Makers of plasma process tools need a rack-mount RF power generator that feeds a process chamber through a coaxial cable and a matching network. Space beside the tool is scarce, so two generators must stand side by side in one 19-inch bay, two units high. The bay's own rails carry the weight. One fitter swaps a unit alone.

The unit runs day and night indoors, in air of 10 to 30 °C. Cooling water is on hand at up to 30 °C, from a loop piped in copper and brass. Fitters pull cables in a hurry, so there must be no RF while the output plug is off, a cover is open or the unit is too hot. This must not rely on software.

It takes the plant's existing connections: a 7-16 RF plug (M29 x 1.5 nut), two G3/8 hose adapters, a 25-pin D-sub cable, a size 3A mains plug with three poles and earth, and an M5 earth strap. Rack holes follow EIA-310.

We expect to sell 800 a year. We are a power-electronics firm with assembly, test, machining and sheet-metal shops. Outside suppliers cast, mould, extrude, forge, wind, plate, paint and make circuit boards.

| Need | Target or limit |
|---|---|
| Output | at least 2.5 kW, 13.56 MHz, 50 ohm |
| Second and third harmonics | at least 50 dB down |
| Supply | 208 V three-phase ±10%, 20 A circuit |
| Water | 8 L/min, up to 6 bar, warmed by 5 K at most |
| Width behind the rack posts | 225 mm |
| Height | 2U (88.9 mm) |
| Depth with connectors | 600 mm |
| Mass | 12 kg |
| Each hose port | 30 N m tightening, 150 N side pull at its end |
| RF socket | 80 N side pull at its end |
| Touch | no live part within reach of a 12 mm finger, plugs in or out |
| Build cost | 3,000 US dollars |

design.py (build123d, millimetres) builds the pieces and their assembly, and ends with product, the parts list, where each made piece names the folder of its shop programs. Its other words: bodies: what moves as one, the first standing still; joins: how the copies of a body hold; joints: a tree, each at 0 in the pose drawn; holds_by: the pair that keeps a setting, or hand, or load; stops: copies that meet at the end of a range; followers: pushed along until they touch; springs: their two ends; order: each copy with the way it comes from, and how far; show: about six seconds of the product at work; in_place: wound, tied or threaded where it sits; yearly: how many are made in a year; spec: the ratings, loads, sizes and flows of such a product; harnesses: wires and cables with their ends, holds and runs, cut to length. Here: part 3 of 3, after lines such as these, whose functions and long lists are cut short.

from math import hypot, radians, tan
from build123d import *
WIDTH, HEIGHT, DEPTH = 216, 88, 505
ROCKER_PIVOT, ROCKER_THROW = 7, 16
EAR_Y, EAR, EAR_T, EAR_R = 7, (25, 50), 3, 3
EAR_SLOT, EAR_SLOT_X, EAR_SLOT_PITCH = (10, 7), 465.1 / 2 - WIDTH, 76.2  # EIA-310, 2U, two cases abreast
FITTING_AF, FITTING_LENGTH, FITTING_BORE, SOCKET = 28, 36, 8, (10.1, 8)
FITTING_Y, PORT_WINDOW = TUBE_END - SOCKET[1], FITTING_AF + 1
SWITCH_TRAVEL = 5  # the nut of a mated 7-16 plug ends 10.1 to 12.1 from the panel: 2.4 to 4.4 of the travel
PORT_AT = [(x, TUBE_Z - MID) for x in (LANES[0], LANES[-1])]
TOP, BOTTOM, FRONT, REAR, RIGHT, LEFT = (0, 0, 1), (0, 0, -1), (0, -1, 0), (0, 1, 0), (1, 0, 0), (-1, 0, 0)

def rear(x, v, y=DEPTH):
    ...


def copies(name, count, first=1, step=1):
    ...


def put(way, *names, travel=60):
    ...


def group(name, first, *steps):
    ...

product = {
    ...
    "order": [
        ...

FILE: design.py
        put(TOP, ("Core screw", 3), ("Module screw", 6), "Rectifier screw-1", ("Deck screw", 2)),
        group("control", "Control board-1", put(TOP, "Control port-1")), put(TOP, "@control"), put(TOP, "DC board-1"),
        group("mains", "Mains board-1", put(TOP, "Mains choke-1", ("Discharge resistor", 3))), put(TOP, "@mains"), put(TOP, ("Upper screw", 14)),
        # walls and fans
        put(RIGHT, "Side wall-1"), put(RIGHT, ("Wall screw", 4)),
        group("fans", "Fan partition-1", put(REAR, ("Fan nut", 8), ("Mount nut", 2)), put(LEFT, ("Partition nut", 2), travel=8),
              put(RIGHT, ("Partition nut", 2, 3), travel=8), put(FRONT, ("Cover switch nut", 4), "Mains grommet-1", ("Tie mount", 2, 20)),
              put(FRONT, ("Mount screw", 2, 20)), put(TOP, "Edge saddle-1"), put(FRONT, ("Fan", 2), ("Impeller", 2)),
              put(FRONT, ("Fan screw", 8)), put(REAR, ("Cover switch", 2), ("Cover button", 2)), put(REAR, ("Cover switch screw", 4))),
        put(FRONT, "@fans", travel=100), put(RIGHT, ("Partition screw", 2)),
        put(LEFT, "Side wall-2"), put(LEFT, ("Wall screw", 4, 5), ("Partition screw", 2, 3)),
        # rear panel
        group("sensor", "Sensor box-1", put(FRONT, "Coax gland-1"), put(FRONT, "Sense grommet-1"),
              put(BOTTOM, "Coupler board-1"), put(BOTTOM, ("Coupler screw", 2))),
        group("rear", "Rear panel-1", put(TOP, ("Cover nut", 3, 2, 2), travel=8), put(BOTTOM, ("Cover nut", 3, 8, 2), travel=8),
              put(FRONT, ("Collar nut", 6), ("Guard post", 4), "Earth stud-1"), put(REAR, "Earth stud-2"),
              *[put(FRONT, copy) for copy in ("Lock washer-2", "Earth lug-1", "Lock washer-3", "Earth nut-2")],
              put(REAR, "Lock washer-1", "Mains inlet-1", "RF jack-1"), put(REAR, "Earth nut-1", ("Inlet screw", 2), "Interlock switch-1", "Plunger-1"),
              put(FRONT, "Switch nut-1", ("Inlet nut", 2)), put(FRONT, "@sensor"), put(REAR, ("Output screw", 4))),
        put(REAR, "@rear"), put(REAR, ("Rear screw", 4), ("Jack screw", 2)),
        put(REAR, ("Port collar", 2)), put(REAR, ("Collar screw", 6)), put(TOP, ("Pinch screw", 2)),
        put(REAR, ("Interlock spring", 2)), put(REAR, "Interlock plate-1"), put(REAR, "Interlock guard-1"), put(REAR, ("Guard screw", 4)),
        put(FRONT, "Sensor lid-1"), put(BOTTOM, ("Lid screw", 2)),
        # front
        group("frame", "Front frame-1", put(TOP, ("Cover nut", 3, 1, 2), travel=8), put(BOTTOM, ("Cover nut", 3, 7, 2), travel=8),
              put(REAR, "Breaker-1", "Rocker-1"), put(FRONT, ("Breaker screw", 2))), put(FRONT, "@frame"),
        group("lamps", "Lamp board-1", put(FRONT, ("LED", 4))),
        group("grille", "Grille-1", put(FRONT, ("Bezel", 4), ("Grille screw", 2)), put(REAR, ("Spacer", 2)), put(REAR, "@lamps"),
              put(REAR, ("Grille nut", 2))),
        put(FRONT, ("Grille gasket", 2)), put(FRONT, "@grille"), put(FRONT, "Front panel-1"), put(FRONT, ("Front screw", 4)),
        # covers and ear
        put(BOTTOM, ("Gasket", 4)), put(BOTTOM, "Cover-1"), put(BOTTOM, ("Cover screw", 12)),
        put(TOP, ("Gasket", 4, 5)), put(TOP, "Cover-2"), put(TOP, ("Cover screw", 12, 13)),
        put(RIGHT, "Rack ear-1"), put(RIGHT, ("Ear screw", 4)),
    ],
    "show": [{"move": {"plug": SWITCH_TRAVEL}, "seconds": 0.7}, {"move": {"breaker": ROCKER_THROW}, "seconds": 0.8},
             {"light": True, "seconds": 1}, {"move": {"fan 1": 2880, "fan 2": 2880}, "seconds": 3.5, "steady": True}],
    "spec": {
        # 208 V is between the three phases; 5 kW is the rated input; with a matched load it draws under 4 kW
        "size": [WIDTH + EAR[0], None, HEIGHT], "grams": 10000, "volts": 208, "watts": 5000, "ip": 20, "bar": 6.9,
        "wetted": ["Water tube-1", *copies("Water fitting", 2)], "meets": ["water"], "range_c": [5, 35],
        "flows": [{"of": "water", "bar": 6.9, "bore": FITTING_BORE,
                   **{mouth: rear(*at, FITTING_Y + FITTING_LENGTH - 3).position for mouth, at in zip(("in", "out"), PORT_AT)}}],
        "loads": [{"in": "Water tube-1", "bar": 6.9}, {"on": "RF jack-1", "newtons": 100, "way": BOTTOM},
                  {"on": "Water fitting-1", "newtons": 200, "way": BOTTOM}],
        "mates": [["RF jack-1", "7-16 jack"], *[[copy, "G3/8"] for copy in copies("Water fitting", 2)],
                  ["Rack ear-1", f"holes {EAR_SLOT_PITCH}"], ["Control port-1", "holes 47.04"], ["Earth stud-1", "M5"]],
    },
}
